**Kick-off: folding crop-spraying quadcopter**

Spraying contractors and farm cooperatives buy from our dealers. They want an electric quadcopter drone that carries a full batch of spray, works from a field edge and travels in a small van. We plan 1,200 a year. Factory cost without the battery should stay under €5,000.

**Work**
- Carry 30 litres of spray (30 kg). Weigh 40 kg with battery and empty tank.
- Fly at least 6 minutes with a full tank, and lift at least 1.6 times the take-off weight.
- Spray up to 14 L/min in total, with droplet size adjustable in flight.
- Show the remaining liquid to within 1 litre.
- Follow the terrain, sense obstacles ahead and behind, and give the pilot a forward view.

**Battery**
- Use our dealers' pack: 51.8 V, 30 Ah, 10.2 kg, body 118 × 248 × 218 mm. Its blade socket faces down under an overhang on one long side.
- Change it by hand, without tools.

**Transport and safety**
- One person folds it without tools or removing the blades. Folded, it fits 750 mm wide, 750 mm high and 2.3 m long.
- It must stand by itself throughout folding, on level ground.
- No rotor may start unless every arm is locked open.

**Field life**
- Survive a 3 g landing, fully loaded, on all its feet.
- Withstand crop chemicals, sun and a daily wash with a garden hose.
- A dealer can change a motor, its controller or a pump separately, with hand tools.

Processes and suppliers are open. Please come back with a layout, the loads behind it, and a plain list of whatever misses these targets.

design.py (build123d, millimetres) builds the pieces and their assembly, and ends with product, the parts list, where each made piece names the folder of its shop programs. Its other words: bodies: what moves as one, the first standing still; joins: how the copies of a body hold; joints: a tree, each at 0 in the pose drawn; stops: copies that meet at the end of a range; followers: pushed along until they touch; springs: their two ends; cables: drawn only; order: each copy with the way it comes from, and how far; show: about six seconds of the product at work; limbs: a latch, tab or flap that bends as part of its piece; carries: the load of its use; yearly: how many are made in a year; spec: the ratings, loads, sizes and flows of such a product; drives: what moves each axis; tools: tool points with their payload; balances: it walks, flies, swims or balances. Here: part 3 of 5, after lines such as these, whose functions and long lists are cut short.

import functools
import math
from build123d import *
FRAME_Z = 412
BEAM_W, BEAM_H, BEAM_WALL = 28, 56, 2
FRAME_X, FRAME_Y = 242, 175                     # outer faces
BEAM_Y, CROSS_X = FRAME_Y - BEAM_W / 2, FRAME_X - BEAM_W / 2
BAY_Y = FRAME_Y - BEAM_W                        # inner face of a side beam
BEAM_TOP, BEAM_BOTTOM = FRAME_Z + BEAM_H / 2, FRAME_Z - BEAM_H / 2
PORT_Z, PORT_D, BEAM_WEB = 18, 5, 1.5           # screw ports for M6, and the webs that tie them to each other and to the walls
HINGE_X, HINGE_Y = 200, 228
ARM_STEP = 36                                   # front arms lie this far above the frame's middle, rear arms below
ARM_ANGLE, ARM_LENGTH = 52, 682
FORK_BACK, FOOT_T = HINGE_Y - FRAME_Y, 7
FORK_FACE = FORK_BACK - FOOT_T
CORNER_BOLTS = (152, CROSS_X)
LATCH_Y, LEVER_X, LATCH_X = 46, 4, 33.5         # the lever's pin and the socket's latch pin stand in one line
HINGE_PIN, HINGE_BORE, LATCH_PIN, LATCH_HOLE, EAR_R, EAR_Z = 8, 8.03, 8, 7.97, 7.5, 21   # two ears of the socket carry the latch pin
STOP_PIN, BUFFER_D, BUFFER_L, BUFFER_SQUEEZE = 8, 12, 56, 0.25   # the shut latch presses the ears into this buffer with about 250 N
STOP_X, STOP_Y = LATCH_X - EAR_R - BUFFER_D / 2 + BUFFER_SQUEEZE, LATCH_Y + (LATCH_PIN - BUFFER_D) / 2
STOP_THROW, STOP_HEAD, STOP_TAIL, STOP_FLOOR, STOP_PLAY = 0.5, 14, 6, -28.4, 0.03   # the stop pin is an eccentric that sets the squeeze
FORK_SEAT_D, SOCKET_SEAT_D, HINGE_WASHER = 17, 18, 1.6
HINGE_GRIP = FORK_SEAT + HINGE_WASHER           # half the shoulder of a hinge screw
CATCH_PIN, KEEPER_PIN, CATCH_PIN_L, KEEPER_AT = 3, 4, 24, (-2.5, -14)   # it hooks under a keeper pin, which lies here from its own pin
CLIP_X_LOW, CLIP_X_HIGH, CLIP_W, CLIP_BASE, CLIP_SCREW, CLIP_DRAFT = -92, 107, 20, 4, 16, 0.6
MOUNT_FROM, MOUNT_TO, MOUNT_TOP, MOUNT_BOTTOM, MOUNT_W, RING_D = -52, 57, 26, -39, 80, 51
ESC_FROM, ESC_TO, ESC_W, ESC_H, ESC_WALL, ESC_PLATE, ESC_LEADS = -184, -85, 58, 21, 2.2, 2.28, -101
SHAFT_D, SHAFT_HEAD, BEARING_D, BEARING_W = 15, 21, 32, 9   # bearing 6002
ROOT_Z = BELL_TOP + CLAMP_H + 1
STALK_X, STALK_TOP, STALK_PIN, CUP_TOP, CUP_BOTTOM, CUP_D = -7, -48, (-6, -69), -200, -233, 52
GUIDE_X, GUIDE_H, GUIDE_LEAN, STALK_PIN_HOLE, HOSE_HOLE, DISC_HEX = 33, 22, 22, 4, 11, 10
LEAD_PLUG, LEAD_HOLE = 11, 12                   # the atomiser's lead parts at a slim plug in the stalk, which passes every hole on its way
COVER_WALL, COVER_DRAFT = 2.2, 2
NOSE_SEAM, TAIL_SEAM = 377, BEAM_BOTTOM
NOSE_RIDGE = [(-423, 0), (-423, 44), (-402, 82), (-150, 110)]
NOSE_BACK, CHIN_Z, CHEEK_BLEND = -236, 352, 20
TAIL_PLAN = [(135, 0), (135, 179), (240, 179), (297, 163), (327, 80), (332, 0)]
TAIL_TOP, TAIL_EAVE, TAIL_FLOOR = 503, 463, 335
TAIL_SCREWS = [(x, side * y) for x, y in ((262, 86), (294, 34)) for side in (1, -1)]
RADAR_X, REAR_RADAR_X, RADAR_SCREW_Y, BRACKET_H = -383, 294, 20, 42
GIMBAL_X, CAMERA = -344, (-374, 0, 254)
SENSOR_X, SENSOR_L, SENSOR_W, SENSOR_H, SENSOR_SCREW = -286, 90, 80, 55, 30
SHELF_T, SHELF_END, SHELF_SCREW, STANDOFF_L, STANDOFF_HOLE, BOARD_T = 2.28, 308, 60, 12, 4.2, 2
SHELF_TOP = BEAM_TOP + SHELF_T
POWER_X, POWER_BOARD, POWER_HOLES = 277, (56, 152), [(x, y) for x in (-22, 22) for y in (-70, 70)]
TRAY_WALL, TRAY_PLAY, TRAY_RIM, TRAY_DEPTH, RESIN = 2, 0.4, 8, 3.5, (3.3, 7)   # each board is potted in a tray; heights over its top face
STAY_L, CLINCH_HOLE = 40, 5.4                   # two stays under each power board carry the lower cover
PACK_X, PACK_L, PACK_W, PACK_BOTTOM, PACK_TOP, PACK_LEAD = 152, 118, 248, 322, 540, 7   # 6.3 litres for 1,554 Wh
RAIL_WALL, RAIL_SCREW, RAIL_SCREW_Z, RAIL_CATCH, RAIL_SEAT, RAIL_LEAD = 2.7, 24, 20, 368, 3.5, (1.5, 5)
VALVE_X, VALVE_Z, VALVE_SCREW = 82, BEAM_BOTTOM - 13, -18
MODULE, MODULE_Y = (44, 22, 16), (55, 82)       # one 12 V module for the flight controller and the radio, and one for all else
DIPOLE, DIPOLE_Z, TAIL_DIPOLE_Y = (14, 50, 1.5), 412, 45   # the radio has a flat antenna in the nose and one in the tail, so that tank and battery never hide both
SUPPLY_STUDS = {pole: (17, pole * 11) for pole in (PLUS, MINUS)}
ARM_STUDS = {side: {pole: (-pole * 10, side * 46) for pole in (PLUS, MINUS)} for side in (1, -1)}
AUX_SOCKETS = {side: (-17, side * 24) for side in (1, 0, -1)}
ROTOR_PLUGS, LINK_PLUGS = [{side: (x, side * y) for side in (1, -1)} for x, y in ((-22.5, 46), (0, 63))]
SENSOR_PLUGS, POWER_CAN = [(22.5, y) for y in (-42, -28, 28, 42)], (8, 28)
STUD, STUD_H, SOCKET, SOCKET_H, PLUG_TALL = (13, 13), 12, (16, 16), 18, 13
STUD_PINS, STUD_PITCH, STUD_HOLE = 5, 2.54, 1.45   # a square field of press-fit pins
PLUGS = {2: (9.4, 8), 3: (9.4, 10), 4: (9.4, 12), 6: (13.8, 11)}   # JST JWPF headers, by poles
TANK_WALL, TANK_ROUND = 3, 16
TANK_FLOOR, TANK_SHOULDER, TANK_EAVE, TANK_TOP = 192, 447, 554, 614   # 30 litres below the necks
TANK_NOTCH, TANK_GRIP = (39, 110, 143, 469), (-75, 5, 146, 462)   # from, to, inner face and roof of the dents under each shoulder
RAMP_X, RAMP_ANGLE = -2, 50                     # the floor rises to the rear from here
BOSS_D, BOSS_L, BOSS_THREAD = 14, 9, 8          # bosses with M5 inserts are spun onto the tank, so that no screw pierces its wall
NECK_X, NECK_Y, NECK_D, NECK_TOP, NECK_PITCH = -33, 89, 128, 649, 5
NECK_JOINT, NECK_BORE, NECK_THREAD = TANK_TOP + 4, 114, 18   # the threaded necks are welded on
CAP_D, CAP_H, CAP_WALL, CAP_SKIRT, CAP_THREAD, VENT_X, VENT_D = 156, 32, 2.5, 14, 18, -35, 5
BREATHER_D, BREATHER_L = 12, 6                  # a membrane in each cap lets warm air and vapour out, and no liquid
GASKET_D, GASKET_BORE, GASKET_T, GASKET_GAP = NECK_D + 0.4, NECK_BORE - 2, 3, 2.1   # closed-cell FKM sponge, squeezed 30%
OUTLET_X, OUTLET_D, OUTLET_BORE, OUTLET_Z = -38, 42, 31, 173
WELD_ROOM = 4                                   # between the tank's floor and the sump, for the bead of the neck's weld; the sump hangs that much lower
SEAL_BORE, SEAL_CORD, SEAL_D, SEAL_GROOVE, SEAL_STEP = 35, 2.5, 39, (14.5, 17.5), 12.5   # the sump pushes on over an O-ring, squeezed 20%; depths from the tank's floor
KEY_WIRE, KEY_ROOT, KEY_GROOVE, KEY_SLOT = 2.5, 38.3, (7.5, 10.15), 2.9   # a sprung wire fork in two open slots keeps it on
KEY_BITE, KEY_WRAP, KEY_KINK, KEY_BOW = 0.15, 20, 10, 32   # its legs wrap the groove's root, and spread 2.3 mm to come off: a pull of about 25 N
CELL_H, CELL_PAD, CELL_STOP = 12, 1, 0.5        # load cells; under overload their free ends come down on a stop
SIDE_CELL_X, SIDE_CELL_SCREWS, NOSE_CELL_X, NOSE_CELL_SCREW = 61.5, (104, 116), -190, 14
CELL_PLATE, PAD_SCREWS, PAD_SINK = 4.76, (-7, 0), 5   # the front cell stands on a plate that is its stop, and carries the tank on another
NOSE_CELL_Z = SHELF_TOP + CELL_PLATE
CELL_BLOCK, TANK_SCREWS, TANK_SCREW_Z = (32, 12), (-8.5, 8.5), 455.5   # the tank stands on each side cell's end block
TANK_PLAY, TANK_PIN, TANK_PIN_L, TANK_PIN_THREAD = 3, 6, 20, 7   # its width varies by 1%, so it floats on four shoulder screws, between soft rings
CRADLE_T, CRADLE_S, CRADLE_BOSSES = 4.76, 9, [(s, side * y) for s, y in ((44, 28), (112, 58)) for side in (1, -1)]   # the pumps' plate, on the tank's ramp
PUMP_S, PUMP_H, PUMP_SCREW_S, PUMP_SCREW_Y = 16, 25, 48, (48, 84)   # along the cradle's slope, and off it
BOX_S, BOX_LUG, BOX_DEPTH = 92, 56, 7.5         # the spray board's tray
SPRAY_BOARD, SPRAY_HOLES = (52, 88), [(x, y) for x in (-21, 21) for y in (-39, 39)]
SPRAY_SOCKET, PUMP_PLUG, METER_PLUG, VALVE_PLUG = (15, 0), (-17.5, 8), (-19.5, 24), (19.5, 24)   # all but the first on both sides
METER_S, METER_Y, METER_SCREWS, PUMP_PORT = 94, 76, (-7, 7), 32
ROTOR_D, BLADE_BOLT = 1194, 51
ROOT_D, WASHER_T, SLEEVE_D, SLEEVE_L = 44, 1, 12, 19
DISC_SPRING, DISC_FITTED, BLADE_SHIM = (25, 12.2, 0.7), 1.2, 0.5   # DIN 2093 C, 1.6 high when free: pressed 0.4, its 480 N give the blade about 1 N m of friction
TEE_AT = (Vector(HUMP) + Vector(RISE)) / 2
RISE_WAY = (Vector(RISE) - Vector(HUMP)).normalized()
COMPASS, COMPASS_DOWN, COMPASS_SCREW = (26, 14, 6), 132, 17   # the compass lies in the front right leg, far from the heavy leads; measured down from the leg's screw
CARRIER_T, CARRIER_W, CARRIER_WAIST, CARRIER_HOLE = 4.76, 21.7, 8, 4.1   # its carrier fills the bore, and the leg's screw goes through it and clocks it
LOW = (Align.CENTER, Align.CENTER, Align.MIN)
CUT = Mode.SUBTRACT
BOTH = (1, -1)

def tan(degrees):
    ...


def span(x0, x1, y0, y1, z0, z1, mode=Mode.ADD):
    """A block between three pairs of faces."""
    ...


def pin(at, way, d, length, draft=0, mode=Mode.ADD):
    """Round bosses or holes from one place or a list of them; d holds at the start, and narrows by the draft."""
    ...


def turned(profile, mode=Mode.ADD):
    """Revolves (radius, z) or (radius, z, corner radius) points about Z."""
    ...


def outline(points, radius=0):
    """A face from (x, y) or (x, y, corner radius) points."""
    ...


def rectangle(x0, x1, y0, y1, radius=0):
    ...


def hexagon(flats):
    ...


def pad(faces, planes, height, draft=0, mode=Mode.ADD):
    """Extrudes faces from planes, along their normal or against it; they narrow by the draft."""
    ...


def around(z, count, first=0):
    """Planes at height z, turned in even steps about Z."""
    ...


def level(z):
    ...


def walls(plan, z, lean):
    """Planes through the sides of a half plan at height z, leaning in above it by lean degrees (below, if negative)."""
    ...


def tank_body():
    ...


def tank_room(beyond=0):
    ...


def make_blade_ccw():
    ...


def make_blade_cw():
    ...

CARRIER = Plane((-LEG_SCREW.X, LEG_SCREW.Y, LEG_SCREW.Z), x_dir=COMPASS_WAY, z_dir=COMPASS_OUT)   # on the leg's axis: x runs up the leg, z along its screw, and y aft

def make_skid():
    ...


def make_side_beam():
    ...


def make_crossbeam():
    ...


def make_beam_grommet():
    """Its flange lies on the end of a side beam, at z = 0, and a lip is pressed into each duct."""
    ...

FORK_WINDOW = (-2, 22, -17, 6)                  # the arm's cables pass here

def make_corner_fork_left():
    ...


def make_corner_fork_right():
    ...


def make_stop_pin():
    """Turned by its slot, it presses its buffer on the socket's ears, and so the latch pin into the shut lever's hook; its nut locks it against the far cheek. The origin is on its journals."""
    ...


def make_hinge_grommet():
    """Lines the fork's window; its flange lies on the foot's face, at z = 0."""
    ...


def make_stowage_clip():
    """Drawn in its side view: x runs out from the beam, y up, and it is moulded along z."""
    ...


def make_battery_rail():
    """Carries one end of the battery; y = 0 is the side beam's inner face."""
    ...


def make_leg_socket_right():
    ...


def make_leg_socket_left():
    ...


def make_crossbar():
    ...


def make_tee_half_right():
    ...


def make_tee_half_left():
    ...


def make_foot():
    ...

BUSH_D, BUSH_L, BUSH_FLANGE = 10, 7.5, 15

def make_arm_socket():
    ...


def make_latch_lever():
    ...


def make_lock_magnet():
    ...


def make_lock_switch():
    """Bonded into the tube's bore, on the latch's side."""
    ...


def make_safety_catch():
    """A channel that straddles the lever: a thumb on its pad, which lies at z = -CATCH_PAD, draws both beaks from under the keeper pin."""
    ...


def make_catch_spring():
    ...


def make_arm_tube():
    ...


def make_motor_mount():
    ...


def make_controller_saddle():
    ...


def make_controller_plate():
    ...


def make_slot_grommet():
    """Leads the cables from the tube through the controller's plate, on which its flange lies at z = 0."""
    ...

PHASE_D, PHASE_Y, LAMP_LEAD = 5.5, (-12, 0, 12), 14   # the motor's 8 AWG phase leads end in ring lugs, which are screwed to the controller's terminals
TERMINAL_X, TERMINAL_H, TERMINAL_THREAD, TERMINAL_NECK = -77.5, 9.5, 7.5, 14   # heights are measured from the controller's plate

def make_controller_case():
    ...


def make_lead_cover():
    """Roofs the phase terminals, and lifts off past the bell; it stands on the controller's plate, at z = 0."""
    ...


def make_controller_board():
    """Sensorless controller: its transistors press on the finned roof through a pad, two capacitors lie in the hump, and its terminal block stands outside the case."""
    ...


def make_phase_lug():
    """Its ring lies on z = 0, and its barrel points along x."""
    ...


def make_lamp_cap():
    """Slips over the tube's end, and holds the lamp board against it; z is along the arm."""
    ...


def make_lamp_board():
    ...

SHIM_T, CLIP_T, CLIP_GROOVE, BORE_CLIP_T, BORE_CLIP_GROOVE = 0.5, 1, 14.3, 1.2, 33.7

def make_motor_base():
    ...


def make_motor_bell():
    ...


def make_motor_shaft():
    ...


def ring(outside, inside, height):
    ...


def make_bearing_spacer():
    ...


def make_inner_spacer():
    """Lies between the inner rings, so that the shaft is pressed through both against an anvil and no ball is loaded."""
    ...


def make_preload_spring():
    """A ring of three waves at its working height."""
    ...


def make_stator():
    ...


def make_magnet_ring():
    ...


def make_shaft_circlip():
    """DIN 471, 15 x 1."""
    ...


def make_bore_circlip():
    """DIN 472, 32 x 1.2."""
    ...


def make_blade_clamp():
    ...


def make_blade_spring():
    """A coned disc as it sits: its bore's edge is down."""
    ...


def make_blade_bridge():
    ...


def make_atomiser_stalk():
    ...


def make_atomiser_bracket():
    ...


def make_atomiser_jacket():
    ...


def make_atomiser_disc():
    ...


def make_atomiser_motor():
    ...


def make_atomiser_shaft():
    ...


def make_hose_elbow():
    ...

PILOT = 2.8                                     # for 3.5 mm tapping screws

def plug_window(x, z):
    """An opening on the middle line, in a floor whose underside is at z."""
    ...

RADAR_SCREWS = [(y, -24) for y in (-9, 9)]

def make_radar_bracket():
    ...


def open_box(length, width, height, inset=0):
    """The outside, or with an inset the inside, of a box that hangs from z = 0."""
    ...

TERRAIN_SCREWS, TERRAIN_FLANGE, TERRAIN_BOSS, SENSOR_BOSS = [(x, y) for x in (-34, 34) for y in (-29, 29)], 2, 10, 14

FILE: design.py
def make_sensor_box():
    with BuildPart() as box:
        add(open_box(SENSOR_L, SENSOR_W, SENSOR_H))
        pad([rectangle(x - 1.1, x + 1.1, -SENSOR_W / 2 - 1, SENSOR_W / 2 + 1) for x in (-4, 4)], Plane.XY, 4 - SENSOR_H, 0.6)   # two ribs down each flank
        add(open_box(SENSOR_L, SENSOR_W, SENSOR_H, COVER_WALL), mode=CUT)
        for side in BOTH:
            pin((side * SENSOR_SCREW, 0, 0), (0, 0, -1), 6.4, SENSOR_BOSS + 1, -0.6)
            pin((side * SENSOR_SCREW, 0, -SENSOR_BOSS), (0, 0, -1), 12, SENSOR_H - SENSOR_BOSS - 1, -1)
            pin((side * SENSOR_SCREW, 0, -SENSOR_BOSS - 2), (0, 0, -1), 8, SENSOR_H, -1, CUT)
            pin((side * SENSOR_SCREW, 0, 0), (0, 0, -1), PILOT + 0.1, SENSOR_BOSS - 0.5, 0.6, CUT)
        pin([(x, y, -SENSOR_H) for x, y in TERRAIN_SCREWS], (0, 0, 1), 6.4, TERRAIN_BOSS, 1)
        pin([(x, y, -SENSOR_H) for x, y in TERRAIN_SCREWS], (0, 0, 1), 2.35, TERRAIN_BOSS - 1.5, 0.6, CUT)
        plug_window(0, -SENSOR_H)
    return box.part


def make_shelf():
    """Lies on a crossbeam: the flight electronics or the battery plug stand on it, and a power board hangs under it."""
    with BuildPart() as shelf:
        with BuildSketch():
            half = [(CROSS_X - 12, 100), (292, 100), (SHELF_END, 80)]
            add(outline(half + [(x, -y) for x, y in half[::-1]], 5))
            with Locations(*[(CROSS_X, s * y) for s in BOTH for y in (NOSE_CELL_SCREW, SHELF_SCREW)]):
                Circle(2.25, mode=CUT)
            with Locations(*[(POWER_X + x, y) for x, y in POWER_HOLES]):
                Circle(STANDOFF_HOLE / 2, mode=CUT)
            with Locations(*TAIL_SCREWS):
                Circle(CLINCH_HOLE / 2, mode=CUT)
        extrude(amount=SHELF_T)
    return shelf.part


def board(size, holes, d):
    with BuildPart() as part:
        with BuildSketch():
            RectangleRounded(*size, 3)
            with Locations(*holes):
                Circle(d / 2, mode=CUT)
        extrude(amount=BOARD_T)
    return part.part


STUDS = [*SUPPLY_STUDS.values(), *ARM_STUDS[1].values(), *ARM_STUDS[-1].values()]


def make_power_board():
    with BuildPart() as part:
        add(board(POWER_BOARD, POWER_HOLES, 3.2))
        with BuildSketch():
            with Locations(*STUDS):
                with GridLocations(STUD_PITCH, STUD_PITCH, STUD_PINS, STUD_PINS):
                    Circle(STUD_HOLE / 2)
        extrude(amount=BOARD_T, mode=CUT)
    return part.part


def make_spray_board():
    return board(SPRAY_BOARD, SPRAY_HOLES, 3.2)


def tray_room(size, depth):
    """The inside of a tray, whose floor lies so deep under its board."""
    x, y = [side / 2 + TRAY_PLAY + (BOARD_T + TRAY_RIM) * tan(1) for side in size]
    with BuildPart(mode=Mode.PRIVATE) as room:
        pad(rectangle(-x, x, -y, y, 3), level(BOARD_T + TRAY_RIM), -BOARD_T - TRAY_RIM - depth, 1)
    return room.part


def tray(size, depth):
    x, y = [side / 2 + TRAY_PLAY + TRAY_WALL + 0.2 for side in size]
    with BuildPart(mode=Mode.PRIVATE) as part:
        pad(rectangle(-x, x, -y, y, 3 + TRAY_WALL), level(-depth - TRAY_WALL), depth + TRAY_WALL + BOARD_T + TRAY_RIM, 1)
        add(tray_room(size, depth), mode=CUT)
    return part.part


def make_power_tray():
    """Its four sleeves stand round the standoffs, between the shelf and the board."""
    floor, shelf = -TRAY_DEPTH - TRAY_WALL, SHELF_T - STANDOFF_L
    with BuildPart() as part:
        add(tray(POWER_BOARD, TRAY_DEPTH))
        for end in (0, shelf):
            starts, way = [(x, y, floor) for x, y in POWER_HOLES], (0, 0, math.copysign(1, end - floor))
            pin(starts, way, 8, abs(end - floor), 1)
            pin(starts, way, STANDOFF_HOLE + 0.1, abs(end - floor), -0.6, CUT)
    return part.part


def resin(size, depth, standing):
    """The top of the potting, out of which the plugs and terminals stand; the resin under it, round the board and its small parts, is not drawn"""
    with BuildPart() as slab:
        add(tray_room(size, depth))
        span(-100, 100, -100, 100, BOARD_T + RESIN[0], BOARD_T + RESIN[1], Mode.INTERSECT)
        pad([rectangle(x - w / 2 - 0.1, x + w / 2 + 0.1, y - l / 2 - 0.1, y + l / 2 + 0.1) for (x, y), (w, l) in standing], Plane.XY, BOARD_T + TRAY_RIM, mode=CUT)
    return slab.part


def make_power_resin():
    rows = [([*STUDS, POWER_CAN], STUD), (AUX_SOCKETS.values(), SOCKET), ([*ROTOR_PLUGS.values(), *SENSOR_PLUGS], PLUGS[4]),
            (LINK_PLUGS.values(), PLUGS[6]), ([hole for hole in POWER_HOLES if hole[0] > 0], (6.4, 6.4))]
    return resin(POWER_BOARD, TRAY_DEPTH, [(at, size) for places, size in rows for at in places])


# ================================================================ Tank and pumps
def make_tank():
    with BuildPart() as tank:
        add(tank_body())
        add(tank_room(TANK_WALL + 1), mode=CUT)
        pin((OUTLET_X, 0, TANK_FLOOR), (0, 0, 1), OUTLET_D - 2 * TANK_WALL, TANK_WALL, mode=CUT)
    return tank.part


SPIGOT_PLAY = 0.2


def neck(d, bore_d, outside):
    """A ring that stands on z = 0; its spigot centres it in the tank's wall for the weld."""
    spigot = (d - SPIGOT_PLAY) / 2 - TANK_WALL
    with BuildPart() as part:
        turned([(bore_d / 2, -TANK_WALL), (spigot, -TANK_WALL), (spigot, 0), (d / 2, 0), *outside, (bore_d / 2, outside[-1][1])])
    return part.part


NECK_H, NECK_LEAD, OUTLET_H = NECK_TOP - NECK_JOINT, 0.625 * NECK_PITCH, TANK_FLOOR - OUTLET_Z
SEAL_LAND = SEAL_D - 0.2


def make_filler_neck():
    return neck(NECK_D, NECK_BORE, [(NECK_D / 2, NECK_H - NECK_LEAD), (NECK_D / 2 - NECK_LEAD, NECK_H)])


def make_outlet_neck():
    def groove(r, root, ends):
        return [(r, ends[0]), (root, ends[0]), (root, ends[1]), (r, ends[1])]
    r, land = OUTLET_D / 2, SEAL_LAND / 2
    return neck(OUTLET_D, OUTLET_BORE, [*groove(r, KEY_ROOT / 2, KEY_GROOVE), (r, SEAL_STEP), (land, SEAL_STEP), *groove(land, SEAL_BORE / 2, SEAL_GROOVE), (land, OUTLET_H - 0.5), (land - 0.5, OUTLET_H)])


def make_tank_boss():
    with BuildPart() as boss:
        turned([(0, 0), (BOSS_D / 2, 0), (BOSS_D / 2, 2), (BOSS_D / 2 - 1, BOSS_L), (2.5, BOSS_L), (2.5, BOSS_L - BOSS_THREAD), (0, BOSS_L - BOSS_THREAD)])
    return boss.part


CAP_SEAT = NECK_TOP + GASKET_GAP

@functools.cache
def cap_moulding():
    """z = 0 is the roof that presses the gasket; the inner skirt has stock for the thread, and below it a plain guide that finds the neck."""
    r, grip, low = NECK_D / 2, CAP_D / 2 - 2, CAP_WALL - CAP_H
    stock = r - 0.55 * NECK_PITCH - 0.1
    with BuildPart(mode=Mode.PRIVATE) as cap:
        turned([(0, 0), (stock - 0.15, 0), (stock, -CAP_THREAD), (r + 0.4, -CAP_THREAD), (r + 0.6, low + 1), (r + 1.2, low), (r + 2.3, low), (r + 2.62, 0), (grip - 2.4, 0), (grip - 2.1, -CAP_SKIRT),
                (grip, -CAP_SKIRT), (grip - 0.4, 1), (grip - 2, CAP_WALL), (0, CAP_WALL)])
        pad(rectangle(grip - 1.5, CAP_D / 2, -5, 5, 1), around(-CAP_SKIRT, 8), CAP_SKIRT + 0.5, 3)
        pin((VENT_X, 0, CAP_WALL), (0, 0, 1), 9, 12, 3)
        pin((VENT_X, 0, 0), (0, 0, 1), VENT_D, CAP_WALL + 12, 1, CUT)
        pin((0, 0, CAP_WALL), (0, 0, 1), BREATHER_D + 3.4, BREATHER_L - CAP_WALL, 2)
        pin((0, 0, 0), (0, 0, 1), BREATHER_D, BREATHER_L, 0.6, CUT)
    return cap.part


def make_filler_cap():
    with BuildPart() as cap:
        add(cap_moulding())
        pin((0, 0, 0), (0, 0, -1), NECK_D, CAP_THREAD, mode=CUT)
    return cap.part


def make_cap_gasket():
    return ring(GASKET_D, GASKET_BORE, GASKET_T)


def make_vent_valve():
    """Lets air in as the tank empties, and no liquid out."""
    r = VENT_D / 2 + 0.2
    with BuildPart() as valve:
        turned([(1.7, 6), (r - 0.4, 6), (r, 5), (r, 0), (5, 0), (5, -1.2), (3, -1.2), (0.6, -10), (0, -10), (0, -9), (1.7, -1.2)])
    return valve.part


def make_breather():
    """Pressed in from below, up to its flange. The membrane across its bore is not drawn"""
    r = BREATHER_D / 2
    with BuildPart() as breather:
        turned([(r - 2, -1), (r + 1.5, -1), (r + 1.5, 0), (r + 0.03, 0), (r + 0.03, BREATHER_L - 0.6), (r - 0.4, BREATHER_L), (r - 2, BREATHER_L)])
    return breather.part


def make_outlet_seal():
    with BuildPart() as seal:
        Torus((SEAL_BORE + SEAL_CORD) / 2, SEAL_CORD / 2)
    return seal.part


SUMP_TOP, KEY_Z, STRAINER_Z, SPOUT_Z, SPOUT_END = TANK_FLOOR - WELD_ROOM, TANK_FLOOR - sum(KEY_GROOVE) / 2, OUTLET_Z - 1.2, OUTLET_Z - 9, 38
CARTRIDGE_D, CARTRIDGE_L, SPOUT_BORE = 13, 13, 7
KEY_R = (KEY_ROOT + KEY_WIRE) / 2 - KEY_BITE
KEY_CROWN = KEY_R / math.cos(math.radians(KEY_WRAP))
KEY_Y = KEY_CROWN - KEY_KINK * tan(KEY_WRAP)    # half the fork's width at its kinks
SUMP = [(OUTLET_D / 2 + 0.2, SUMP_TOP), (OUTLET_D / 2 + 0.1, TANK_FLOOR - SEAL_STEP - 0.1), (SEAL_D / 2 + 0.7, TANK_FLOOR - SEAL_STEP - 0.1), (SEAL_D / 2 + 0.03, TANK_FLOOR - SEAL_STEP - 1.5),
        (SEAL_D / 2 - 0.03, STRAINER_Z), (14.5, STRAINER_Z), (14, SPOUT_Z - 0.5), (10, SPOUT_Z - 5.6), (0, SPOUT_Z - 5.6)]


def make_outlet_cap():
    """Pushes onto the outlet's neck with the strainer inside, and carries nothing else; one spout goes to each pump."""
    r, spouts = OUTLET_D / 2, SPOUT_END - CARTRIDGE_L
    with BuildPart() as cap:
        turned([(0, SPOUT_Z - 9.1), (11, SPOUT_Z - 8.6), (16.6, SPOUT_Z - 1.5), (17.2, STRAINER_Z - 3), (r + 1, STRAINER_Z - 2.2), (r + 1.2, KEY_Z - 7), (r + 3.4, KEY_Z - 5), (r + 3.4, SUMP_TOP), (0, SUMP_TOP)])
        pin((0, -spouts, SPOUT_Z), (0, 1, 0), 12, 2 * spouts)
        turned([(0, SUMP_TOP), *SUMP], CUT)
        for side in BOTH:
            pin((0, side * SPOUT_END, SPOUT_Z), (0, -side, 0), CARTRIDGE_D + 5, CARTRIDGE_L + 1)
            pin((0, side * (spouts - 1), SPOUT_Z), (0, -side, 0), CARTRIDGE_D + 5, 4, 40)
            pin((0, side * SPOUT_END, SPOUT_Z), (0, -side, 0), CARTRIDGE_D, CARTRIDGE_L, 0.6, CUT)
            pin((0, side * spouts, SPOUT_Z), (0, -side, 0), SPOUT_BORE, 17, 0.6, CUT)
            for end in BOTH:
                pad(rectangle(side * (KEY_Y - KEY_WIRE / 2 - 0.1), side * 2 * r, KEY_Z - KEY_SLOT / 2, KEY_Z + KEY_SLOT / 2), Plane.YZ, end * r, -0.6, CUT)
    return cap.part


def make_outlet_fork():
    """Its legs lie in the sump's slots and wrap the root of the neck's groove; their flared tips lead them over it."""
    leg = [(KEY_KINK + 8, KEY_Y + 8 * tan(KEY_WRAP), 0), (KEY_KINK, KEY_Y, 4), (0, KEY_CROWN, KEY_R), (-KEY_KINK, KEY_Y, 4), (-KEY_BOW, KEY_Y, 8)]
    bends = leg + [(x, -y, radius) for x, y, radius in leg[::-1]]
    with BuildPart() as fork:
        with BuildLine() as wire:
            FilletPolyline(*[bend[:2] for bend in bends], radius=[bend[2] for bend in bends[1:-1]])
        with BuildSketch(Plane(wire.wire() @ 0, z_dir=wire.wire() % 0)):
            Circle(KEY_WIRE / 2)
        sweep(path=wire.wire())
    return fork.part


def make_hose_cartridge():
    """Its barbs bite into the spout's tapered bore, and its collet and seal take an 8 mm hose."""
    def r(z):
        return CARTRIDGE_D / 2 + 0.02 + z * tan(0.6)
    end = 1 - CARTRIDGE_L
    barbs = [p for z in (-10, -7, -4) for p in ((r(z), z), (r(z) - 0.5, z), (r(z + 2), z + 2))]
    with BuildPart() as cartridge:
        turned([(SPOUT_BORE / 2, -CARTRIDGE_L), (r(end) - 0.5, -CARTRIDGE_L), (r(end), end), *barbs, (r(0), 0), (5.2, 0), (5.2, 1.5), (6.5, 1.5), (6.5, 3), (4.1, 3), (4.1, end), (SPOUT_BORE / 2, end)])
    return cartridge.part


def make_strainer():
    # The mesh in its windows is not drawn
    with BuildPart() as strainer:
        turned([(14, 0), (OUTLET_BORE / 2 + 1, 0), (OUTLET_BORE / 2 + 1, OUTLET_Z - STRAINER_Z - 0.1), (15, OUTLET_Z - STRAINER_Z - 0.1), (12, 60), (0, 60), (0, 59.4), (11.4, 59.4)])
        with Locations(*[(0, 0, z) for z in (22, 34, 46)]):
            for turn in (0, 90):
                Box(40, 8, 7, rotation=(0, 0, turn), mode=CUT)
    return strainer.part


# The cradle's slope: x runs up it, z points into the tank, and z = 0 is the face that carries the pumps
SLOPE = Pos(RAMP_X, 0, TANK_FLOOR) * Rot(0, -RAMP_ANGLE, 0) * Pos(CRADLE_S, 0, -BOSS_L - CRADLE_T)
CRADLE_HALF = [(6, 100), (BOX_S + 26, 100), (BOX_S + 32, 66)]
CRADLE_SCREWS = [(PUMP_SCREW_S, s * y) for s in BOTH for y in PUMP_SCREW_Y] + [(BOX_S, s * BOX_LUG) for s in BOTH] + [(METER_S + v, s * (METER_Y + 16)) for s in BOTH for v in METER_SCREWS]


def make_pump_cradle():
    with BuildPart() as cradle:
        with BuildSketch():
            add(outline(CRADLE_HALF + [(x, -y) for x, y in CRADLE_HALF[::-1]], 5))
            with Locations(*CRADLE_SCREWS):
                Circle(2, mode=CUT)
            with Locations(*CRADLE_BOSSES):
                Circle(3, mode=CUT)
        extrude(amount=CRADLE_T)
    return cradle.part


def make_spray_cover():
    """The spray board's tray, in the board's coordinates; it has no opening but its mouth."""
    floor = -BOX_DEPTH - TRAY_WALL
    with BuildPart() as cover:
        add(tray(SPRAY_BOARD, BOX_DEPTH))
        pin([(x, y, -BOX_DEPTH) for x, y in SPRAY_HOLES], (0, 0, 1), 6, BOX_DEPTH, 1)
        pin([(x, y, 0) for x, y in SPRAY_HOLES], (0, 0, -1), 2.35, 8.1, 0.6, CUT)
        for side in BOTH:
            pad(rectangle(-7, 7, side * (SPRAY_BOARD[1] / 2 + 1), side * (BOX_LUG + 6), 1), level(floor), 3, 2)
            pin((0, side * BOX_LUG, floor), (0, 0, 1), 4.5, 3, mode=CUT)
    return cover.part


def make_spray_resin():
    pairs = [((x, side * y), PLUGS[poles]) for (x, y), poles in ((PUMP_PLUG, 6), (METER_PLUG, 3), (VALVE_PLUG, 2)) for side in BOTH]
    return resin(SPRAY_BOARD, BOX_DEPTH, [(SPRAY_SOCKET, SOCKET), *pairs])


PUMP_FROM, PUMP_HEAD, PUMP_TO = 22, 110, 145


def make_pump():
    """Motor and impeller housing; y is its axis, and its foot lies at z = PUMP_H."""
    with BuildPart() as pump:
        pin((0, PUMP_FROM, 0), (0, 1, 0), 42, 44)
        pin((0, PUMP_FROM + 46, 0), (0, 1, 0), 44, PUMP_HEAD - PUMP_FROM - 46)
        pin((0, PUMP_FROM + 44, 0), (0, 1, 0), 38, 2)
        pad(rectangle(-25, 25, -25, 25, 7), Plane.XZ.offset(-PUMP_HEAD), -24)
        pin((0, PUMP_HEAD + 24, 0), (0, 1, 0), 40, PUMP_TO - PUMP_HEAD - 24)
        fillet(pump.edges().group_by(Axis.Y)[-1], 3)
        span(-6, PUMP_SCREW_S - PUMP_S + 7, PUMP_SCREW_Y[0] - 9, PUMP_SCREW_Y[1] + 9, PUMP_H - 5, PUMP_H)
        span(-6, 10, PUMP_SCREW_Y[0] - 9, PUMP_SCREW_Y[1] + 9, 15, PUMP_H)
        for y in PUMP_SCREW_Y:
            pin((PUMP_SCREW_S - PUMP_S, y, 0), (0, 0, 1), 4.5, 30, mode=CUT)
        span(-PUMP_PORT - 7, PUMP_PORT + 7, PUMP_HEAD + 5, PUMP_HEAD + 19, -7, 7)
        for side in BOTH:
            pin((side * PUMP_PORT, PUMP_HEAD + 5, 0), (0, -1, 0), 13, 12)
            pin((side * PUMP_PORT, PUMP_HEAD + 12, 0), (0, -1, 0), 8.2, 20, mode=CUT)
            for z in (-19, 19):
                pin((side * 19, PUMP_HEAD + 24, z), (0, 1, 0), 6, 3)
        pin((0, PUMP_HEAD + 3, 0), (0, 1, 0), 37, 18, mode=CUT)
        pin((-PUMP_PORT - 3, PUMP_HEAD + 12, 0), (1, 0, 0), 7, 2 * PUMP_PORT + 6, mode=CUT)
        pin((0, PUMP_FROM + 5, 0), (0, 1, 0), 8.1, PUMP_HEAD - PUMP_FROM, mode=CUT)
        pin((0, PUMP_FROM + 14, 0), (0, 1, 0), 25, 40, mode=CUT)
    return pump.part


def mirrored(shape):
    with BuildPart() as other:
        add(shape.mirror(Plane.XZ))
    return other.part


def make_pump_rotor():
    with BuildPart() as rotor:
        pin((0, PUMP_FROM + 5.2, 0), (0, 1, 0), 8, PUMP_HEAD - PUMP_FROM + 14)
        pin((0, PUMP_FROM + 14.2, 0), (0, 1, 0), 24, 39.6)
        with Locations((0, PUMP_HEAD + 12, 0)):
            for k in range(3):
                Box(36, 17, 2.5, rotation=(0, 60 * k, 0))
    return rotor.part


# ================================================================ Bought units
def unit(length, width, height, radius=3):
    """A cased module that stands on z = 0."""
    with BuildPart() as case:
        pad(rectangle(-length / 2, length / 2, -width / 2, width / 2, radius), Plane.XY, height)
        chamfer(case.edges().group_by(Axis.Z)[-1], 1)
    return case.part


def make_flight_controller():
    with BuildPart() as case:
        add(unit(56, 76, 20, 5))
        with Locations((0, 0, 20)):
            with GridLocations(0, 8, 1, 7):
                Box(40, 3, 3, mode=CUT)
        with Locations((0, 0, 9)):
            with GridLocations(56, 26, 2, 3):
                Box(8, 12, 6, mode=CUT)   # keyed sockets
    return case.part


def make_flow_meter():
    with BuildPart() as meter:
        pad(rectangle(-12, 12, -11, 21, 3), Plane.XY, -3)
        pad(rectangle(-12, 12, -11, 11, 3), Plane.XY, -PUMP_H - 8)
        pin([(x, 16, 0) for x in METER_SCREWS], (0, 0, -1), 4.5, 3, mode=CUT)
        pin((-18, 0, -PUMP_H), (1, 0, 0), 12, 36)
        pin((-18, 0, -PUMP_H), (1, 0, 0), 8.2, 36, mode=CUT)
    return meter.part


def make_valve():
    """Hangs from z = 0 by one lug; the liquid comes in along y and leaves along x."""
    z = VALVE_Z - BEAM_BOTTOM
    with BuildPart() as valve:
        span(VALVE_SCREW - 6, 0, -7, 7, -2.5, 0)
        pad(rectangle(-12, 9, -9, 9, 3), Plane.XY, -22)
        for heading in ((1, 0, 0), (0, -1, 0)):
            pin((0, 0, z), heading, 12, 12)
        for heading in ((1, 0, 0), (0, -1, 0)):
            pin(Vector(0, 0, z) - Vector(heading) * 3, heading, 8.2, 15, mode=CUT)
        pin((VALVE_SCREW, 0, 0), (0, 0, -1), 4.5, 3, mode=CUT)
    return valve.part


def load_cell(screws, way, width):
    """A bending beam whose free end is at x = 0, and whose root is screwed down the given way along x."""
    near, far = min(x * way for x, _ in screws) - 7, max(x * way for x, _ in screws) + 8
    wide = max(8, *[abs(y) + 6 for _, y in screws])
    with BuildPart(mode=Mode.PRIVATE) as cell:
        span(-8 * way, far * way, -width / 2, width / 2, CELL_STOP, CELL_H)
        span(near * way, far * way, -wide, wide, 0, CELL_H)
        pin([((near - x) * way, -9, (CELL_H + CELL_STOP) / 2) for x in (8, 14)], (0, 1, 0), 7, 18, mode=CUT)
        pin([(x, y, 0) for x, y in screws], (0, 0, 1), 4.5, CELL_H, mode=CUT)
        pin([(x, y, CELL_H - 4) for x, y in screws], (0, 0, 1), 8, 4, mode=CUT)
    return cell.part


NOSE_CELL_SCREWS = [(-CROSS_X - NOSE_CELL_X, s * NOSE_CELL_SCREW) for s in BOTH]


def make_front_load_cell():
    with BuildPart() as cell:
        add(load_cell(NOSE_CELL_SCREWS, -1, 16))
        span(-11, 8, -8, 8, CELL_H, CELL_H + CELL_PAD)
        pin([(x, 0, 0) for x in PAD_SCREWS], (0, 0, 1), 3.4, CELL_H + CELL_PAD, mode=CUT)
        pin([(x, 0, 0) for x in PAD_SCREWS], (0, 0, 1), 6, PAD_SINK, mode=CUT)
    return cell.part


def cell_plate(half, holes, d):
    """A plate under or over the front load cell, drawn from that cell's origin."""
    with BuildPart() as plate:
        with BuildSketch():
            add(outline(half + [(x, -y) for x, y in half[::-1]], 3))
            with Locations(*holes):
                Circle(d / 2, mode=CUT)
        extrude(amount=CELL_PLATE)
    return plate.part


def make_cell_stop():
    """Reaches from the crossbeam out under the cell's free end."""
    return cell_plate([(NOSE_CELL_SCREWS[0][0] - 9, 21), (-12, 21), (8, 9)], NOSE_CELL_SCREWS, 4.8)


def make_tank_pad():
    """Spreads the load over the whole seat in the tank's front."""
    return cell_plate([(-19, 29), (5, 11)], [(x, 0) for x in PAD_SCREWS], 3)


def make_side_load_cell():
    x, y = [size / 2 for size in CELL_BLOCK]
    with BuildPart() as cell:
        add(load_cell([(at - SIDE_CELL_X, 0) for at in SIDE_CELL_SCREWS], 1, CELL_BLOCK[1]))
        pad(rectangle(-x, x, -y, y, 2), level(CELL_STOP), TANK_NOTCH[3] - BEAM_TOP - CELL_STOP)
        pin([(at, -y, TANK_SCREW_Z - BEAM_TOP) for at in TANK_SCREWS], (0, 1, 0), TANK_PIN + 1, 2 * y, mode=CUT)
    return cell.part


COMPASS_LUG = 2


def make_compass():
    with BuildPart() as case:
        add(unit(*COMPASS, 2))
        pad(rectangle(-COMPASS_SCREW - 4, COMPASS_SCREW + 4, -4, 4, 3), Plane.XY, COMPASS_LUG)
        pin([(side * COMPASS_SCREW, 0, 0) for side in BOTH], (0, 0, 1), 3.2, COMPASS_LUG, mode=CUT)
    return case.part


PLUG_H, PLUG_BOOT, PLUG_BLADES = 9, 22, [0, *[side * y for side in BOTH for y in range(21, 46, 6)]]   # five blades of 50 A to a pole, 100 A for seconds


def make_battery_plug():
    with BuildPart() as plug:
        pad(rectangle(-11, 11, -48, 48, 3), Plane.XY, PLUG_H)
        pad(rectangle(0, PLUG_BOOT, -29, 29, 3), Plane.XY, PLUG_H)   # moulded round the straps, it fills the tail cover's notch
        pad([rectangle(-7, 7, y - 0.75, y + 0.75) for y in PLUG_BLADES], level(PLUG_H), 12)
        for side in BOTH:
            pin((0, side * NOSE_CELL_SCREW, 0), (0, 0, 1), 4.5, PLUG_H, mode=CUT)
            pin((0, side * NOSE_CELL_SCREW, PLUG_H - 5), (0, 0, 1), 8, 5, mode=CUT)
    return plug.part


def make_battery():
    """Stands in its bay, and its socket reaches over the rear crossbeam."""
    socket, plug_x = SHELF_TOP + PLUG_H + 0.3, CROSS_X - PACK_X
    plan, shoulder = rectangle(-PACK_L / 2, PACK_L / 2, -PACK_W / 2, PACK_W / 2, 5), level(PACK_BOTTOM + PACK_LEAD)
    with BuildPart() as pack:
        pad(plan, shoulder, PACK_TOP - PACK_BOTTOM - PACK_LEAD)
        pad(plan, shoulder, -PACK_LEAD, 30)   # lead-in for the rails
        chamfer(pack.edges().group_by(Axis.Z)[-1], 2)
        pad(rectangle(30, plug_x + 12, -50, 50, 4), level(socket), 17)
        pad([rectangle(plug_x - 7.3, plug_x + 7.3, y - 0.75, y + 0.75) for y in PLUG_BLADES], level(socket), 13, mode=CUT)
        extrude(Plane.YZ * outline([(-70, PACK_TOP), (-62, PACK_TOP + 42, 12), (62, PACK_TOP + 42, 12), (70, PACK_TOP), (56, PACK_TOP), (52, PACK_TOP + 30, 6),
                                    (-52, PACK_TOP + 30, 6), (-56, PACK_TOP)]), 12, both=True)   # handle
        pin((0, 96, PACK_TOP), (0, 0, -1), 16, 2, mode=CUT)   # main switch
        pad([rectangle(-PACK_L / 2, 2 - PACK_L / 2, y - 4, y + 4) for y in range(-90, 91, 20)], level(PACK_BOTTOM + 14), PACK_TOP - PACK_BOTTOM - 40, mode=CUT)
        for side in BOTH:
            y = side * PACK_W / 2
            extrude(Plane.YZ * outline([(y, RAIL_CATCH - 0.1), (y + side, RAIL_CATCH - 0.1), (y, RAIL_CATCH - 9)]), 8, both=True)   # sprung catch, which the handle draws in; drawn fixed
    return pack.part


def radar(height, lean):
    """Its back is at x = 0 and its top at z = 0; it looks along -x."""
    with BuildPart() as case:
        extrude(Plane.XZ * outline([(0, 0), (0, -height), (-14 - height * tan(lean), 3 - height), (-14, 0)]), 33, both=True)
        fillet(case.edges(), 1.5)
        for side in BOTH:
            span(-8, -7, side * 32.4, side * 34, 1, -height - 1, CUT)   # the radome's seam
            pin((-13, side * 33, 7 - height), (0, side, 0), 7, 2.2, 20)   # its screws
            pad(hexagon(2.5), Plane((-13, side * 35.2, 7 - height), z_dir=(0, -side, 0)), 1.3, mode=CUT)
        for y, z in RADAR_SCREWS:
            pin((0, y, z + 3), (-1, 0, 0), 3, 8, mode=CUT)
    return case.part


def make_terrain_radar():
    with BuildPart() as case:
        pad(rectangle(-29, 29, -35, 35, 4), Plane.XY, -19, 3)
        fillet(case.edges().group_by(Axis.Z)[0], 2)
        pad(rectangle(-39, 39, -35, 35, 5), Plane.XY, -TERRAIN_FLANGE)
        pin([(x, y, 0) for x, y in TERRAIN_SCREWS], (0, 0, -1), 3.3, TERRAIN_FLANGE, mode=CUT)
    return case.part


def make_gimbal():
    """Post and tilt motor of the camera; the tilt axis is the origin."""
    x, top = GIMBAL_X - CAMERA[0], CHIN_Z - CAMERA[2]
    with BuildPart() as gimbal:
        pad(rectangle(x - 8, x + 8, -18, 18, 3), level(top), 22 - top)
        span(-6, x + 8, -18, 18, 22, 28)
        span(-6, 6, -6, 6, 0, 24)
        pin((0, -6, 0), (0, 1, 0), 22, 12)
        pin((0, -16, 0), (0, 1, 0), 6, 32)
        for side in BOTH:
            pin((x, side * 12, top), (0, 0, -1), 3, 9, mode=CUT)
    return gimbal.part


def make_camera():
    with BuildPart() as pod:
        pad(rectangle(-50, 50, -18, 18, 15), Plane.YZ.offset(-22), 44)
        extrude(Plane.XZ * outline([(-24, -18.5), (18.5, -18.5, 18), (18.5, 18.5, 18), (-24, 18.5)]), 60, both=True, mode=Mode.INTERSECT)
        fillet(pod.faces().sort_by(Axis.X)[0].edges(), 2)
        pin((-22, 0, 0), (-1, 0, 0), 19, 12, 4)
        pin((-34, 0, 0), (1, 0, 0), 12, 1, mode=CUT)
        for side in BOTH:
            pin((-22, side * 32, 0), (-1, 0, 0), 18, 2)
            pin((-24, side * 32, 0), (1, 0, 0), 13, 1.5, mode=CUT)
        extrude(Plane.XZ * outline([(-12, -12), (30, -12), (30, 30), (-12, 30)]), 6.2, both=True, mode=CUT)
        pin((0, -16.1, 0), (0, 1, 0), 6.06, 32.2, mode=CUT)
    return pod.part


def make_antenna():
    with BuildPart() as antenna:
        turned([(0, 0), (11, 0), (13, -22), (15, -22), (15, -27), (0, -27)])
    return antenna.part


# ================================================================ Standard parts
# size: head diameter, head height, key
CAP_HEADS = {3: (5.5, 3, 2.5), 4: (7, 4, 3), 5: (8.5, 5, 4), 6: (10, 6, 5)}
BUTTON_HEADS = {3: (5.7, 1.65, 2), 4: (7.6, 2.2, 2.5), 5: (9.5, 2.75, 3), 6: (10.5, 3.3, 4), 8: (14, 4.4, 5)}
PAN_HEADS = {2.9: (5.5, 2.4), 3.5: (6.6, 2.9)}
LOCK_NUTS = {4: (7, 3.2, 5), 6: (10, 6, 9)}


def socket_screw(d, length, button=False):
    head, high, key = (BUTTON_HEADS if button else CAP_HEADS)[d]
    crown = [(head / 2, 0.15 * high), (0.45 * head, 0.4 * high), (0.33 * head, 0.78 * high), (0.22 * head, high)] if button else [(head / 2, 0.9 * high), (0.45 * head, high)]
    with BuildPart() as screw:
        turned([(0, -length), (0.4 * d, -length), (d / 2, 0.1 * d - length), (d / 2, 0), (head / 2, 0), *crown, (0, high)])
        with BuildSketch(level(high)):
            RegularPolygon(key / 2, 6, major_radius=False)
        extrude(amount=-0.55 * high, mode=CUT)
    return screw.part


def tapping_screw(d, length):
    head, high = PAN_HEADS[d]
    with BuildPart() as screw:
        turned([(0, -length), (0.1 * d, -length), (d / 2, 0.8 * d - length), (d / 2, 0), (head / 2, 0), (head / 2, 0.58 * high), (0.33 * head, high), (0, high)])
        with Locations((0, 0, high)):
            for turn in (0, 90):
                Box(0.5 * head, 0.12 * head, high, rotation=(0, 0, turn), mode=CUT)
    return screw.part


def lock_nut(d, flange=0):
    flats, body, high = LOCK_NUTS[d]
    with BuildPart() as nut:
        with BuildSketch():
            RegularPolygon(flats / 2, 6, major_radius=False)
        extrude(amount=body)
        pin((0, 0, body), (0, 0, 1), 0.94 * flats, high - body, 15)
        if flange:
            turned([(0, 0), (flange / 2, 0), (flange / 2, 1.1), (flats / 2 - 0.1, 1.9), (0, 1.9)])
        pin((0, 0, 0), (0, 0, 1), d, high, mode=CUT)
    return nut.part


def make_hinge_screw():
    """ISO 7379, 8 x 70; z = 0 is under its head."""
    r, end = HINGE_PIN / 2, -2 * HINGE_GRIP
    with BuildPart() as screw:
        turned([(0, end - 11), (2.4, end - 11), (3, end - 10.4), (3, end - 2.6), (2.3, end - 2.6), (2.3, end), (r - 0.25, end), (r, end + 0.25), (r, 0), (6.5, 0), (6.5, 5), (6, 5.5), (0, 5.5)])
        with BuildSketch(level(5.5)):
            RegularPolygon(2, 6, major_radius=False)
        extrude(amount=-3.3, mode=CUT)
    return screw.part


def make_tank_screw():
    """A shoulder screw with a short M5 end; z = 0 is its shoulder."""
    r, end = TANK_PIN / 2, -TANK_PIN_THREAD
    with BuildPart() as screw:
        turned([(0, end), (2, end), (2.5, end + 0.5), (2.5, -1.2), (1.9, -1.2), (1.9, 0), (r, 0), (r, TANK_PIN_L), (5, TANK_PIN_L), (5, TANK_PIN_L + 4), (4.5, TANK_PIN_L + 4.5), (0, TANK_PIN_L + 4.5)])
        pad(hexagon(3), level(TANK_PIN_L + 4.5), -2.5, mode=CUT)
    return screw.part


def make_rivet_nut():
    """M4, with its body swollen into the hole; the collar that folds behind the wall is left out"""
    with BuildPart() as nut:
        turned([(2, -10), (2.6, -10), (3, -9.6), (3, 0), (4.5, 0), (4.5, 1), (2.35, 1), (2.35, -5.5), (2, -5.5)])
    return nut.part


def make_clinch_nut():
    with BuildPart() as nut:
        turned([(2, -0.9), (CLINCH_HOLE / 2, -0.9), (CLINCH_HOLE / 2, 0), (3.95, 0), (3.95, 2), (2, 2)])
    return nut.part


def make_cover_stay():
    with BuildPart() as stay:
        with BuildSketch():
            RegularPolygon(2.75, 6, major_radius=False)
        extrude(amount=STAY_L)
        pin((0, 0, 0), (0, 0, -1), 3, 6)
        pin((0, 0, STAY_L), (0, 0, -1), 3, 6, mode=CUT)
    return stay.part


def spring_pin(d, length):
    """ISO 8752, as it sits in its hole."""
    with BuildPart() as part:
        add(dowel(d, length))
        pin((0, 0, 0), (0, 0, 1), 0.6 * d, length, mode=CUT)
        span(-0.06 * d, 0.06 * d, 0, d, 0, length, CUT)
    return part.part


def dowel(d, length):
    with BuildPart() as part:
        Cylinder(d / 2, length, align=LOW)
        chamfer(part.edges().filter_by(GeomType.CIRCLE), d / 10)
    return part.part


def make_bush():
    with BuildPart() as bush:
        turned([(4, 1 - BUSH_L), (BUSH_D / 2 - 0.2, 1 - BUSH_L), (BUSH_D / 2, 1.6 - BUSH_L), (BUSH_D / 2, 0), (BUSH_FLANGE / 2, 0), (BUSH_FLANGE / 2, 1), (4.6, 1), (4, 0.4)])
    return bush.part


# ================================================================ Places
def at(point, way=(0, 0, 1)):
    """A place whose z looks the given way; for a screw, the way that its head lies."""
    return Location(Plane(Vector(point), z_dir=Vector(way)))


UP, DOWN = (0, 0, 1), (0, 0, -1)
FLIP = Rot(180, 0, 0)
CORNERS = [(-1, -1), (-1, 1), (1, -1), (1, 1)]
CORNER_NAMES = ["front left", "front right", "rear left", "rear right"]
LATCH_SIDE = [-sx * sy for sx, sy in CORNERS]   # 1: the latch is on the arm's +y, and the rotor turns anticlockwise
PIVOTS = [Pos(sx * HINGE_X, sy * HINGE_Y, FRAME_Z - sx * ARM_STEP) for sx, sy in CORNERS]
ARMS = [p * Rot(0, 0, sy * (90 - sx * (90 - ARM_ANGLE))) for p, (sx, sy) in zip(PIVOTS, CORNERS)]
HINGES = [arm if side > 0 else arm * FLIP for arm, side in zip(ARMS, LATCH_SIDE)]
FORKS = [p * Rot(0, 90 - 90 * sx, 0) for p, (sx, _) in zip(PIVOTS, CORNERS)]
HINGE_PINS = [p * Pos(x, side * y, 0) for p, side in zip(ARMS, LATCH_SIDE) for x, y in ((0, 0), (LEVER_X, LATCH_Y))]
STOP_PINS = [p * Location(Plane((STOP_X, side * (STOP_Y - STOP_THROW), 0), (side * sx, 0, 0), (0, 0, sx))) for p, side, (sx, _) in zip(ARMS, LATCH_SIDE, CORNERS)]
WINDOWS = [p * Location(Plane((sum(FORK_WINDOW[:2]) / 2, -sy * FORK_FACE, sum(FORK_WINDOW[2:]) / 2), (1, 0, 0), (0, -sy, 0))) for p, (_, sy) in zip(FORKS, CORNERS)]
MOTORS = [arm * Pos(ARM_LENGTH, 0, 0) for arm in ARMS]
ROTORS = [motor * Rot(0, 0, 90) for motor in MOTORS]
BLADES = [rotor * Rot(0, 0, turn) * Pos(BLADE_BOLT, 0, ROOT_Z) for rotor in ROTORS for turn in (0, 180)]
CW_BLADES = [k for k in range(8) if LATCH_SIDE[k // 2] < 0]
CCW_BLADES = [k for k in range(8) if LATCH_SIDE[k // 2] > 0]
STALKS = [motor * Pos(STALK_X, 0, 0) for motor in MOTORS[2:]]
LEFT_RIGHT = (-1, 1)
FRONT_REAR = [Rot(0, 0, 180), Location()]
CLIPS = [Location(Plane((x, side * FRAME_Y, FRAME_Z), (0, side, 0), (side * up, 0, 0))) for x, up in ((CLIP_X_HIGH, 1), (CLIP_X_LOW, -1)) for side in LEFT_RIGHT]
RAILS = [Pos(PACK_X, side * BAY_Y, FRAME_Z) * Rot(0, 0, 90 - 90 * side) for side in LEFT_RIGHT]
POWER_BOARDS = [end * Pos(POWER_X, 0, SHELF_TOP - STANDOFF_L) * FLIP for end in FRONT_REAR]
BRACKETS = [Pos(RADAR_X, 0, CHIN_Z), Pos(REAR_RADAR_X, 0, TAIL_FLOOR) * Rot(0, 0, 180)]
CAPS = [Pos(NECK_X, side * NECK_Y, CAP_SEAT) for side in LEFT_RIGHT]
SENSOR_BOX = Pos(SENSOR_X, 0, CHIN_Z)
PUMPS = SLOPE * Pos(PUMP_S, 0, -PUMP_H)
SPRAY_BOX = SLOPE * Pos(BOX_S, 0, -BOX_DEPTH - TRAY_WALL) * FLIP
TANK_BOSSES = ([at((SIDE_CELL_X + x, s * (BEAM_Y - CELL_BLOCK[1] / 2 - TANK_PLAY - BOSS_L), TANK_SCREW_Z), (0, s, 0)) for s in LEFT_RIGHT for x in TANK_SCREWS]
               + [SLOPE * Pos(x, y, CRADLE_T + BOSS_L) * FLIP for x, y in CRADLE_BOSSES])
AVIONICS_X, AVIONICS_Y = -274, 68
NOSE_CELL = Pos(NOSE_CELL_X, 0, NOSE_CELL_Z)
ESC_FLOORS = [motor * Pos(0, 0, MOUNT_TOP + ESC_PLATE) for motor in MOTORS]
TERMINALS = [floor * Pos(TERMINAL_X, y, TERMINAL_H) for floor in ESC_FLOORS for y in PHASE_Y]
ON_CARRIER = Location(CARRIER) * Pos(0, 0, CARRIER_T / 2)


def on_wall(wall, y):
    """A place at DIPOLE_Z on the inside of a cover's wall: x is level, and z looks inward."""
    inner = wall.offset(-COVER_WALL)
    return Location(Plane(inner.intersect(Axis((0, y, DIPOLE_Z), (1, 0, 0))), x_dir=inner.z_dir.cross(Vector(UP)), z_dir=-inner.z_dir))


DIPOLES = [on_wall(walls(NOSE_RIDGE, NOSE_SEAM, COVER_DRAFT)[0], 0), on_wall(walls(TAIL_PLAN, TAIL_SEAM, 1)[-1], TAIL_DIPOLE_Y)]


def in_corner(vector, corner):
    return Vector(corner[0] * vector.X, corner[1] * vector.Y, vector.Z)


def tee_place(corner, hand):
    x = in_corner(Vector(RISE_WAY.X, 0, RISE_WAY.Z), corner).normalized() * hand
    return Location(Plane(in_corner(TEE_AT, corner), x, x.cross(Vector(0, corner[1], 0))))


TEES = [tee_place(c, c[0] * c[1]) for c in CORNERS]   # the upper halves

if __name__ == "__main__":
    side_beam, crossbeam, shelf, rail, clip = make_side_beam(), make_crossbeam(), make_shelf(), make_battery_rail(), make_stowage_clip()
    fork_left, fork_right, skid, crossbar, foot = make_corner_fork_left(), make_corner_fork_right(), make_skid(), make_crossbar(), make_foot()
    leg_left, leg_right, tee_left, tee_right = make_leg_socket_left(), make_leg_socket_right(), make_tee_half_left(), make_tee_half_right()
    socket, lever, tube, bush = make_arm_socket(), make_latch_lever(), make_arm_tube(), make_bush()
    catch, catch_spring, buffer = make_safety_catch(), make_catch_spring(), ring(BUFFER_D, STOP_PIN, BUFFER_L)
    catch_pin, keeper_pin = spring_pin(CATCH_PIN, CATCH_PIN_L), spring_pin(KEEPER_PIN, CATCH_PIN_L)

    mount, saddle, lamp_cap, lamp_board = make_motor_mount(), make_controller_saddle(), make_lamp_cap(), make_lamp_board()
    esc_plate, esc_case, esc_board = make_controller_plate(), make_controller_case(), make_controller_board()
    base, bell, shaft, spacer, stator, magnets = make_motor_base(), make_motor_bell(), make_motor_shaft(), make_bearing_spacer(), make_stator(), make_magnet_ring()
    outer_ring, inner_ring, shim = ring(BEARING_D, 21, BEARING_W), ring(20.4, SHAFT_D, BEARING_W), ring(20, SHAFT_D + 0.1, SHIM_T)
    inner_spacer, preload_spring = make_inner_spacer(), make_preload_spring()
    shaft_clip, bore_clip, blade_clamp, bridge = make_shaft_circlip(), make_bore_circlip(), make_blade_clamp(), make_blade_bridge()
    blade_cw, blade_ccw = make_blade_cw(), make_blade_ccw()
    washer, blade_shim, blade_spring, sleeve = ring(40, SLEEVE_D + 0.2, WASHER_T), ring(18, SLEEVE_D + 0.1, BLADE_SHIM), make_blade_spring(), ring(SLEEVE_D, 8.2, SLEEVE_L)
    hinge_screw, stop_pin, flange_nut, rivet_nut, clinch_nut, stay = make_hinge_screw(), make_stop_pin(), lock_nut(6, 14.2), make_rivet_nut(), make_clinch_nut(), make_cover_stay()
    hinge_grommet, slot_grommet, lead_cover = make_hinge_grommet(), make_slot_grommet(), make_lead_cover()
    lead_sleeve, hose_sleeve = ring(LEAD_HOLE + 0.2, 5.2, 18), ring(HOSE_HOLE, 8.5, 6)
    vent_valve, cartridge, stalk_pin, hinge_washer = make_vent_valve(), make_hose_cartridge(), spring_pin(STALK_PIN_HOLE, 24), ring(16, 8.4, HINGE_WASHER)
    stalk_bracket, stalk, jacket, disc = make_atomiser_bracket(), make_atomiser_stalk(), make_atomiser_jacket(), make_atomiser_disc()
    disc_motor, disc_shaft, elbow, valve = make_atomiser_motor(), make_atomiser_shaft(), make_hose_elbow(), make_valve()
    filler_neck, cap, gasket, pump, pump_rotor, meter = make_filler_neck(), make_filler_cap(), make_cap_gasket(), make_pump(), make_pump_rotor(), make_flow_meter()
    power_board, standoff, radar_bracket, antenna = make_power_board(), ring(STANDOFF_HOLE, 3, STANDOFF_L), make_radar_bracket(), make_antenna()
    side_cell, tank_boss, power_tray, power_resin = make_side_load_cell(), make_tank_boss(), make_power_tray(), make_power_resin()
    beam_grommet, lock_magnet, lock_switch, phase_lug = make_beam_grommet(), make_lock_magnet(), make_lock_switch(), make_phase_lug()
    tank_screw, tank_ring, breather = make_tank_screw(), ring(10, TANK_PIN, TANK_PIN_L - TANK_PLAY - CELL_BLOCK[1]), make_breather()
    module, dipole = unit(*MODULE), unit(*DIPOLE, 2)
    screw, tapping, nut, pins = functools.cache(socket_screw), functools.cache(tapping_screw), functools.cache(lock_nut), functools.cache(dowel)
    assembly = Compound(children=[
        *[Pos(0, s * BEAM_Y, FRAME_Z) * side_beam for s in LEFT_RIGHT],  # Side beam
        *[Pos(s * CROSS_X, 0, FRAME_Z) * Rot(0, 0, 90) * crossbeam for s in (-1, 1)],  # Crossbeam
        *[Location(Plane((sx * FRAME_X, sy * BEAM_Y, FRAME_Z), (0, 1, 0), (-sx, 0, 0))) * beam_grommet for sx, sy in CORNERS],  # Beam grommet
        *[p * fork_left for p in FORKS[0::2]],  # Corner fork left
        *[p * fork_right for p in FORKS[1::2]],  # Corner fork right
        *[p * hinge_grommet for p in WINDOWS],  # Hinge grommet
        *[at((sx * CROSS_X, sy * (FRAME_Y + FOOT_T), FRAME_Z + s * PORT_Z), (0, sy, 0)) * screw(6, 55) for sx, sy in CORNERS for s in BOTH],  # Corner screw
        *[at((sx * CORNER_BOLTS[0], sy * (FRAME_Y + FOOT_T), FRAME_Z + s * PORT_Z), (0, sy, 0)) * screw(6, 45) for sx, sy in CORNERS for s in BOTH],  # Corner bolt
        *[at((sx * CORNER_BOLTS[0], sy * BAY_Y, FRAME_Z + s * PORT_Z), (0, -sy, 0)) * flange_nut for sx, sy in CORNERS for s in BOTH],  # Corner nut
        *[p * clip for p in CLIPS],  # Stowage clip
        *[p * at((-BEAM_W, -PORT_Z, s * CLIP_SCREW), (-1, 0, 0)) * screw(4, 40, True) for p in CLIPS for s in BOTH],  # Clip bolt
        *[p * at((CLIP_BASE - CLIP_SCREW * tan(CLIP_DRAFT), -PORT_Z, s * CLIP_SCREW), (1, 0, 0)) * nut(4) for p in CLIPS for s in BOTH],  # Clip nut
        *[p * rail for p in RAILS],  # Battery rail
        *[p * at((s * RAIL_SCREW, 0, RAIL_SCREW_Z), (0, -1, 0)) * rivet_nut for p in RAILS for s in BOTH],  # Rivet nut
        *[p * at((s * RAIL_SCREW, -RAIL_SEAT, RAIL_SCREW_Z), (0, -1, 0)) * screw(4, 16, True) for p in RAILS for s in BOTH],  # Rail screw
        *[Pos(SIDE_CELL_X, s * BEAM_Y, BEAM_TOP) * side_cell for s in LEFT_RIGHT],  # Side load cell
        NOSE_CELL * make_front_load_cell(),  # Front load cell-1
        NOSE_CELL * Pos(0, 0, -CELL_PLATE) * make_cell_stop(),  # Cell stop-1
        NOSE_CELL * Pos(0, 0, CELL_H + CELL_PAD) * make_tank_pad(),  # Tank pad-1
        *[NOSE_CELL * at((x, 0, PAD_SINK), DOWN) * screw(3, 12) for x in PAD_SCREWS],  # Pad screw
        *[Pos(x, s * BEAM_Y, BEAM_TOP + CELL_H - 4) * screw(4, 20) for s in LEFT_RIGHT for x in SIDE_CELL_SCREWS],  # Cell screw
        *[NOSE_CELL * Pos(x, y, CELL_H - 4) * screw(4, 25) for x, y in NOSE_CELL_SCREWS],  # Front cell screw
        Pos(VALVE_X, -BEAM_Y, BEAM_BOTTOM) * mirrored(valve),  # Valve left-1
        Pos(VALVE_X, BEAM_Y, BEAM_BOTTOM) * valve,  # Valve right-1
        *[at((VALVE_X + VALVE_SCREW, s * BEAM_Y, BEAM_BOTTOM - 2.5), DOWN) * screw(4, 10, True) for s in LEFT_RIGHT],  # Valve screw
        *[end * Pos(0, 0, BEAM_TOP) * shelf for end in FRONT_REAR],  # Shelf
        *[end * Pos(CROSS_X, s * SHELF_SCREW, SHELF_TOP) * screw(4, 10, True) for end in FRONT_REAR for s in BOTH],  # Shelf screw
        *[p * Pos(x, y, -STANDOFF_L) * standoff for p in POWER_BOARDS for x, y in POWER_HOLES],  # Standoff
        *[p * power_tray for p in POWER_BOARDS],  # Power tray
        *[p * power_board for p in POWER_BOARDS],  # Power board
        *[p * power_resin for p in POWER_BOARDS],  # Power resin
